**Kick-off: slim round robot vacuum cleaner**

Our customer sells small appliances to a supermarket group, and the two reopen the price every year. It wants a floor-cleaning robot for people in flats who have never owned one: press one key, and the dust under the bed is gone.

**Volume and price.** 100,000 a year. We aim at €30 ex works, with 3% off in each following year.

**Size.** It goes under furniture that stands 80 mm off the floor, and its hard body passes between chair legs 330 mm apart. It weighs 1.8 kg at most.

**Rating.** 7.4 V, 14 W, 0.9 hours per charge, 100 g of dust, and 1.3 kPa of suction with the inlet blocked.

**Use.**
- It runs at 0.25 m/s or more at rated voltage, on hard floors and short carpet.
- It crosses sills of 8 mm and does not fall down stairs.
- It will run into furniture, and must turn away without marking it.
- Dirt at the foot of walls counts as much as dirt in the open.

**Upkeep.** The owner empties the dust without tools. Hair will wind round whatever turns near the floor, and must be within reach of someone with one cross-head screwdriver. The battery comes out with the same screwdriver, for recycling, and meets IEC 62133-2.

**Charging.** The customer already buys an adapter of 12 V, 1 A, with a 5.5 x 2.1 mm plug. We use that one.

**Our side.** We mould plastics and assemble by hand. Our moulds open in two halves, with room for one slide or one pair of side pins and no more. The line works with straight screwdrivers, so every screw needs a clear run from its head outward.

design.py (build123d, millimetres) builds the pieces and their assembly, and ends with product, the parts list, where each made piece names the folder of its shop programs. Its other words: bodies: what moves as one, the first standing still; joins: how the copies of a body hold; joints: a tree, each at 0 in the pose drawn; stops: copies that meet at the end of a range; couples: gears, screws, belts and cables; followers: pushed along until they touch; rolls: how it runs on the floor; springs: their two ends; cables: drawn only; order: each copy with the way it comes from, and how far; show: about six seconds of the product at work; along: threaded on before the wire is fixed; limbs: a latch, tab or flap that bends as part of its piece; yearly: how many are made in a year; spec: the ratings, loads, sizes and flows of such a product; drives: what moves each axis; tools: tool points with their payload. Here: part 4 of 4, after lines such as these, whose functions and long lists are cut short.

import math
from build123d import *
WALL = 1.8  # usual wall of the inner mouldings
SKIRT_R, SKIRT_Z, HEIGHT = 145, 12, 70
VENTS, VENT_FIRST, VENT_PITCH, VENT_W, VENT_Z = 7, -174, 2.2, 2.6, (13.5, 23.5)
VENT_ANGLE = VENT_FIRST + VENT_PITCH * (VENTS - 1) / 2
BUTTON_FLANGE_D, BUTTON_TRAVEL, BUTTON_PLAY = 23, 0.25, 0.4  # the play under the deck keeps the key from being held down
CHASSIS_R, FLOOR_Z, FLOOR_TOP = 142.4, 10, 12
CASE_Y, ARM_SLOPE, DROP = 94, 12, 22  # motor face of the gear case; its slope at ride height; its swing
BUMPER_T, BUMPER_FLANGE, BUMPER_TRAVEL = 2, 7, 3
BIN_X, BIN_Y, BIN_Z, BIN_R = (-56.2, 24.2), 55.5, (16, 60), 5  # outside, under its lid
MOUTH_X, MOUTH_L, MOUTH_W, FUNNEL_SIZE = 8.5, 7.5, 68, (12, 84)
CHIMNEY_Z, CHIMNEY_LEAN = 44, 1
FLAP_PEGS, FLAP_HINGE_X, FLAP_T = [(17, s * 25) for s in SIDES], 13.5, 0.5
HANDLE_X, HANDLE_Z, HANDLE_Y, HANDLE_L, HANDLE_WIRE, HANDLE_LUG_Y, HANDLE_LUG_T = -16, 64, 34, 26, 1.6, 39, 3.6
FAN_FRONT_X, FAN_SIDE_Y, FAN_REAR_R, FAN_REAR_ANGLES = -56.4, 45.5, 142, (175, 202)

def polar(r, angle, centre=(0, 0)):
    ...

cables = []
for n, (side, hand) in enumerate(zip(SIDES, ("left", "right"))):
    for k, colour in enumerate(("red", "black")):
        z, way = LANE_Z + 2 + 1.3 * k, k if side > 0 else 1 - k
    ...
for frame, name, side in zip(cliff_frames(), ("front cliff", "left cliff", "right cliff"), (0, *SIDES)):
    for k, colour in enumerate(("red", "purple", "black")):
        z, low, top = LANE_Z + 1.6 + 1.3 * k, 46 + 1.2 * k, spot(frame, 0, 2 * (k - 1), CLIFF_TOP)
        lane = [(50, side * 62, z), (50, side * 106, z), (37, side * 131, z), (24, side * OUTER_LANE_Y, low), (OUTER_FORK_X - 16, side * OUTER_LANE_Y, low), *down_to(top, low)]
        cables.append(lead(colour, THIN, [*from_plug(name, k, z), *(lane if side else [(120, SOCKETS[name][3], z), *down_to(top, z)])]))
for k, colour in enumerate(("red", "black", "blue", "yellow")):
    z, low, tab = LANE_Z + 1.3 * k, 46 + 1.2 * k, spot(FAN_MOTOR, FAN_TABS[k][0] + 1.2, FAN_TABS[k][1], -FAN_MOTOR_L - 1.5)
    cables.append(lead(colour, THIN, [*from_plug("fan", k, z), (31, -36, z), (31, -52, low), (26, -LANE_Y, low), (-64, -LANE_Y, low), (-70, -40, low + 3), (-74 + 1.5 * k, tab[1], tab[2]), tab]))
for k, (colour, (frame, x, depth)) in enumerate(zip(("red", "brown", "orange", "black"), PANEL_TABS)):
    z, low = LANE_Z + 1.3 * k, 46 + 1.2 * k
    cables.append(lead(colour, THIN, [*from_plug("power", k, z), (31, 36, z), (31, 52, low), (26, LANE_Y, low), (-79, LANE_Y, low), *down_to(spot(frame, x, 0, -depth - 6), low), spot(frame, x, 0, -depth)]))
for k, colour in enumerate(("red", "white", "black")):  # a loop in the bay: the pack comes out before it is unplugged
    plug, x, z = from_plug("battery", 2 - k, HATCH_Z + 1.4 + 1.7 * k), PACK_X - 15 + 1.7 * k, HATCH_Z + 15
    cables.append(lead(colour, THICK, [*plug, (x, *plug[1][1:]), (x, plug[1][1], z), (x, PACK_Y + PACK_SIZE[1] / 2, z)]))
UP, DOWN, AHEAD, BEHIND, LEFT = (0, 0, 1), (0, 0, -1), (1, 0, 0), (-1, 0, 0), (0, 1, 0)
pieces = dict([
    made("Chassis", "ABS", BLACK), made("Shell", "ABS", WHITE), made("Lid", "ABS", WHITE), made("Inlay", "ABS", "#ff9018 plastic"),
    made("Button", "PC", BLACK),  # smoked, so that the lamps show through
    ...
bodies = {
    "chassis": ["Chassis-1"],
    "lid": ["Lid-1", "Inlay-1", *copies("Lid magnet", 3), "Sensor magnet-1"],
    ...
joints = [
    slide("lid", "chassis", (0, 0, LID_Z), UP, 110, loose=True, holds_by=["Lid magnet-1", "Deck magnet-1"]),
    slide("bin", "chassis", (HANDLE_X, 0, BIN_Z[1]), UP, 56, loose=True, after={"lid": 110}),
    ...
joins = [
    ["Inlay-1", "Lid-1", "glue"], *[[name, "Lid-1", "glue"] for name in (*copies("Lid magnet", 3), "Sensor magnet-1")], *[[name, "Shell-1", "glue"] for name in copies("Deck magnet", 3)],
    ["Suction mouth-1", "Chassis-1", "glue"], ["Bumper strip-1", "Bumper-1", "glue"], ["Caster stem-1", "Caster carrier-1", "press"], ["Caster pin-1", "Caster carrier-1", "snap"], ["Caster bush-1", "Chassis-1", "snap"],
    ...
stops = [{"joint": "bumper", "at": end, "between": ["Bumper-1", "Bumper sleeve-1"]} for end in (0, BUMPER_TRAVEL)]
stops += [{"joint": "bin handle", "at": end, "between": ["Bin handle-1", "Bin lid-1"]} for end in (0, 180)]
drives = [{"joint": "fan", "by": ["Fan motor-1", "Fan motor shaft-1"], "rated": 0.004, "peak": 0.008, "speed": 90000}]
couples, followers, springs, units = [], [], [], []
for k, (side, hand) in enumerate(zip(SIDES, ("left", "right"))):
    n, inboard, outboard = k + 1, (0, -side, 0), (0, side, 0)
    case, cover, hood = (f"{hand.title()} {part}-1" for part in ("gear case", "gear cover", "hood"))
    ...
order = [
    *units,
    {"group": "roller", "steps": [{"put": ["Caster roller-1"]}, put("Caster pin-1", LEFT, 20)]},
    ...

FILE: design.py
product = {
    "name": "Slim round robot vacuum cleaner",
    "yearly": 100000,
    "pieces": pieces, "bodies": bodies, "joins": joins, "joints": joints, "stops": stops, "couples": couples, "followers": followers, "springs": springs, "drives": drives,
    "limbs": [{"name": "inlet flap", "of": "Inlet flap-1", "box": [[0, -MOUTH_W, CHIMNEY_Z - 1], [FLAP_HINGE_X, MOUTH_W, CHIMNEY_Z + 2]], "at": [FLAP_HINGE_X, 0, CHIMNEY_Z + FLAP_T], "axis": LEFT, "range": [0, 45]}],  # the air curls it up
    "rolls": {"along": AHEAD, "wheels": [["left wheel", "Tyre-1"], ["right wheel", "Tyre-2"], ["caster roller", "Caster roller-1"]]},
    "tools": [{"on": "Dust bin-1", "at": [HANDLE_X, 0, BIN_Z[0] + WALL], "payload_kg": 0.1}],
    "cables": cables,
    "order": order,
    "show": [
        {"move": {"main switch": 22, "button": BUTTON_TRAVEL, "inlet flap": 45}, "seconds": 0.3},
        {"move": {"button": 0, "roll": 450, "left brush": 1080, "right brush": 1080, "fan": 7200}, "seconds": 1.8, "steady": True},
        {"move": {"bumper": BUMPER_TRAVEL}, "seconds": 0.2},
        {"move": {"bumper": 0, "caster swivel": 180, "roll": 200, "left brush": 1800, "right brush": 1800, "fan": 12600}, "seconds": 1.2, "steady": True},
        {"move": {"left suspension": DROP, "right suspension": DROP, "inlet flap": 0}, "seconds": 0.4},
        {"move": {"left suspension": 0, "right suspension": 0}, "seconds": 0.3},
        {"move": {"lid": 110}, "seconds": 0.7},
        {"move": {"bin handle": 90}, "seconds": 0.4},
        {"move": {"bin": 56}, "seconds": 0.8},
    ],
    "spec": {
        "size": [2 * SKIRT_R + 4, None, HEIGHT],
        "grams": 1450,
        "volts": 7.4, "watts": 14, "run_hours": 0.9,
        "flows": [{"of": "air", "bar": 0.013, "in": [MOUTH_X, 0, FLOOR_Z], "out": [*polar(FAN_REAR_R - 4, VENT_ANGLE), sum(VENT_Z) / 2], "open": {"inlet flap": 45}}],
    },
}
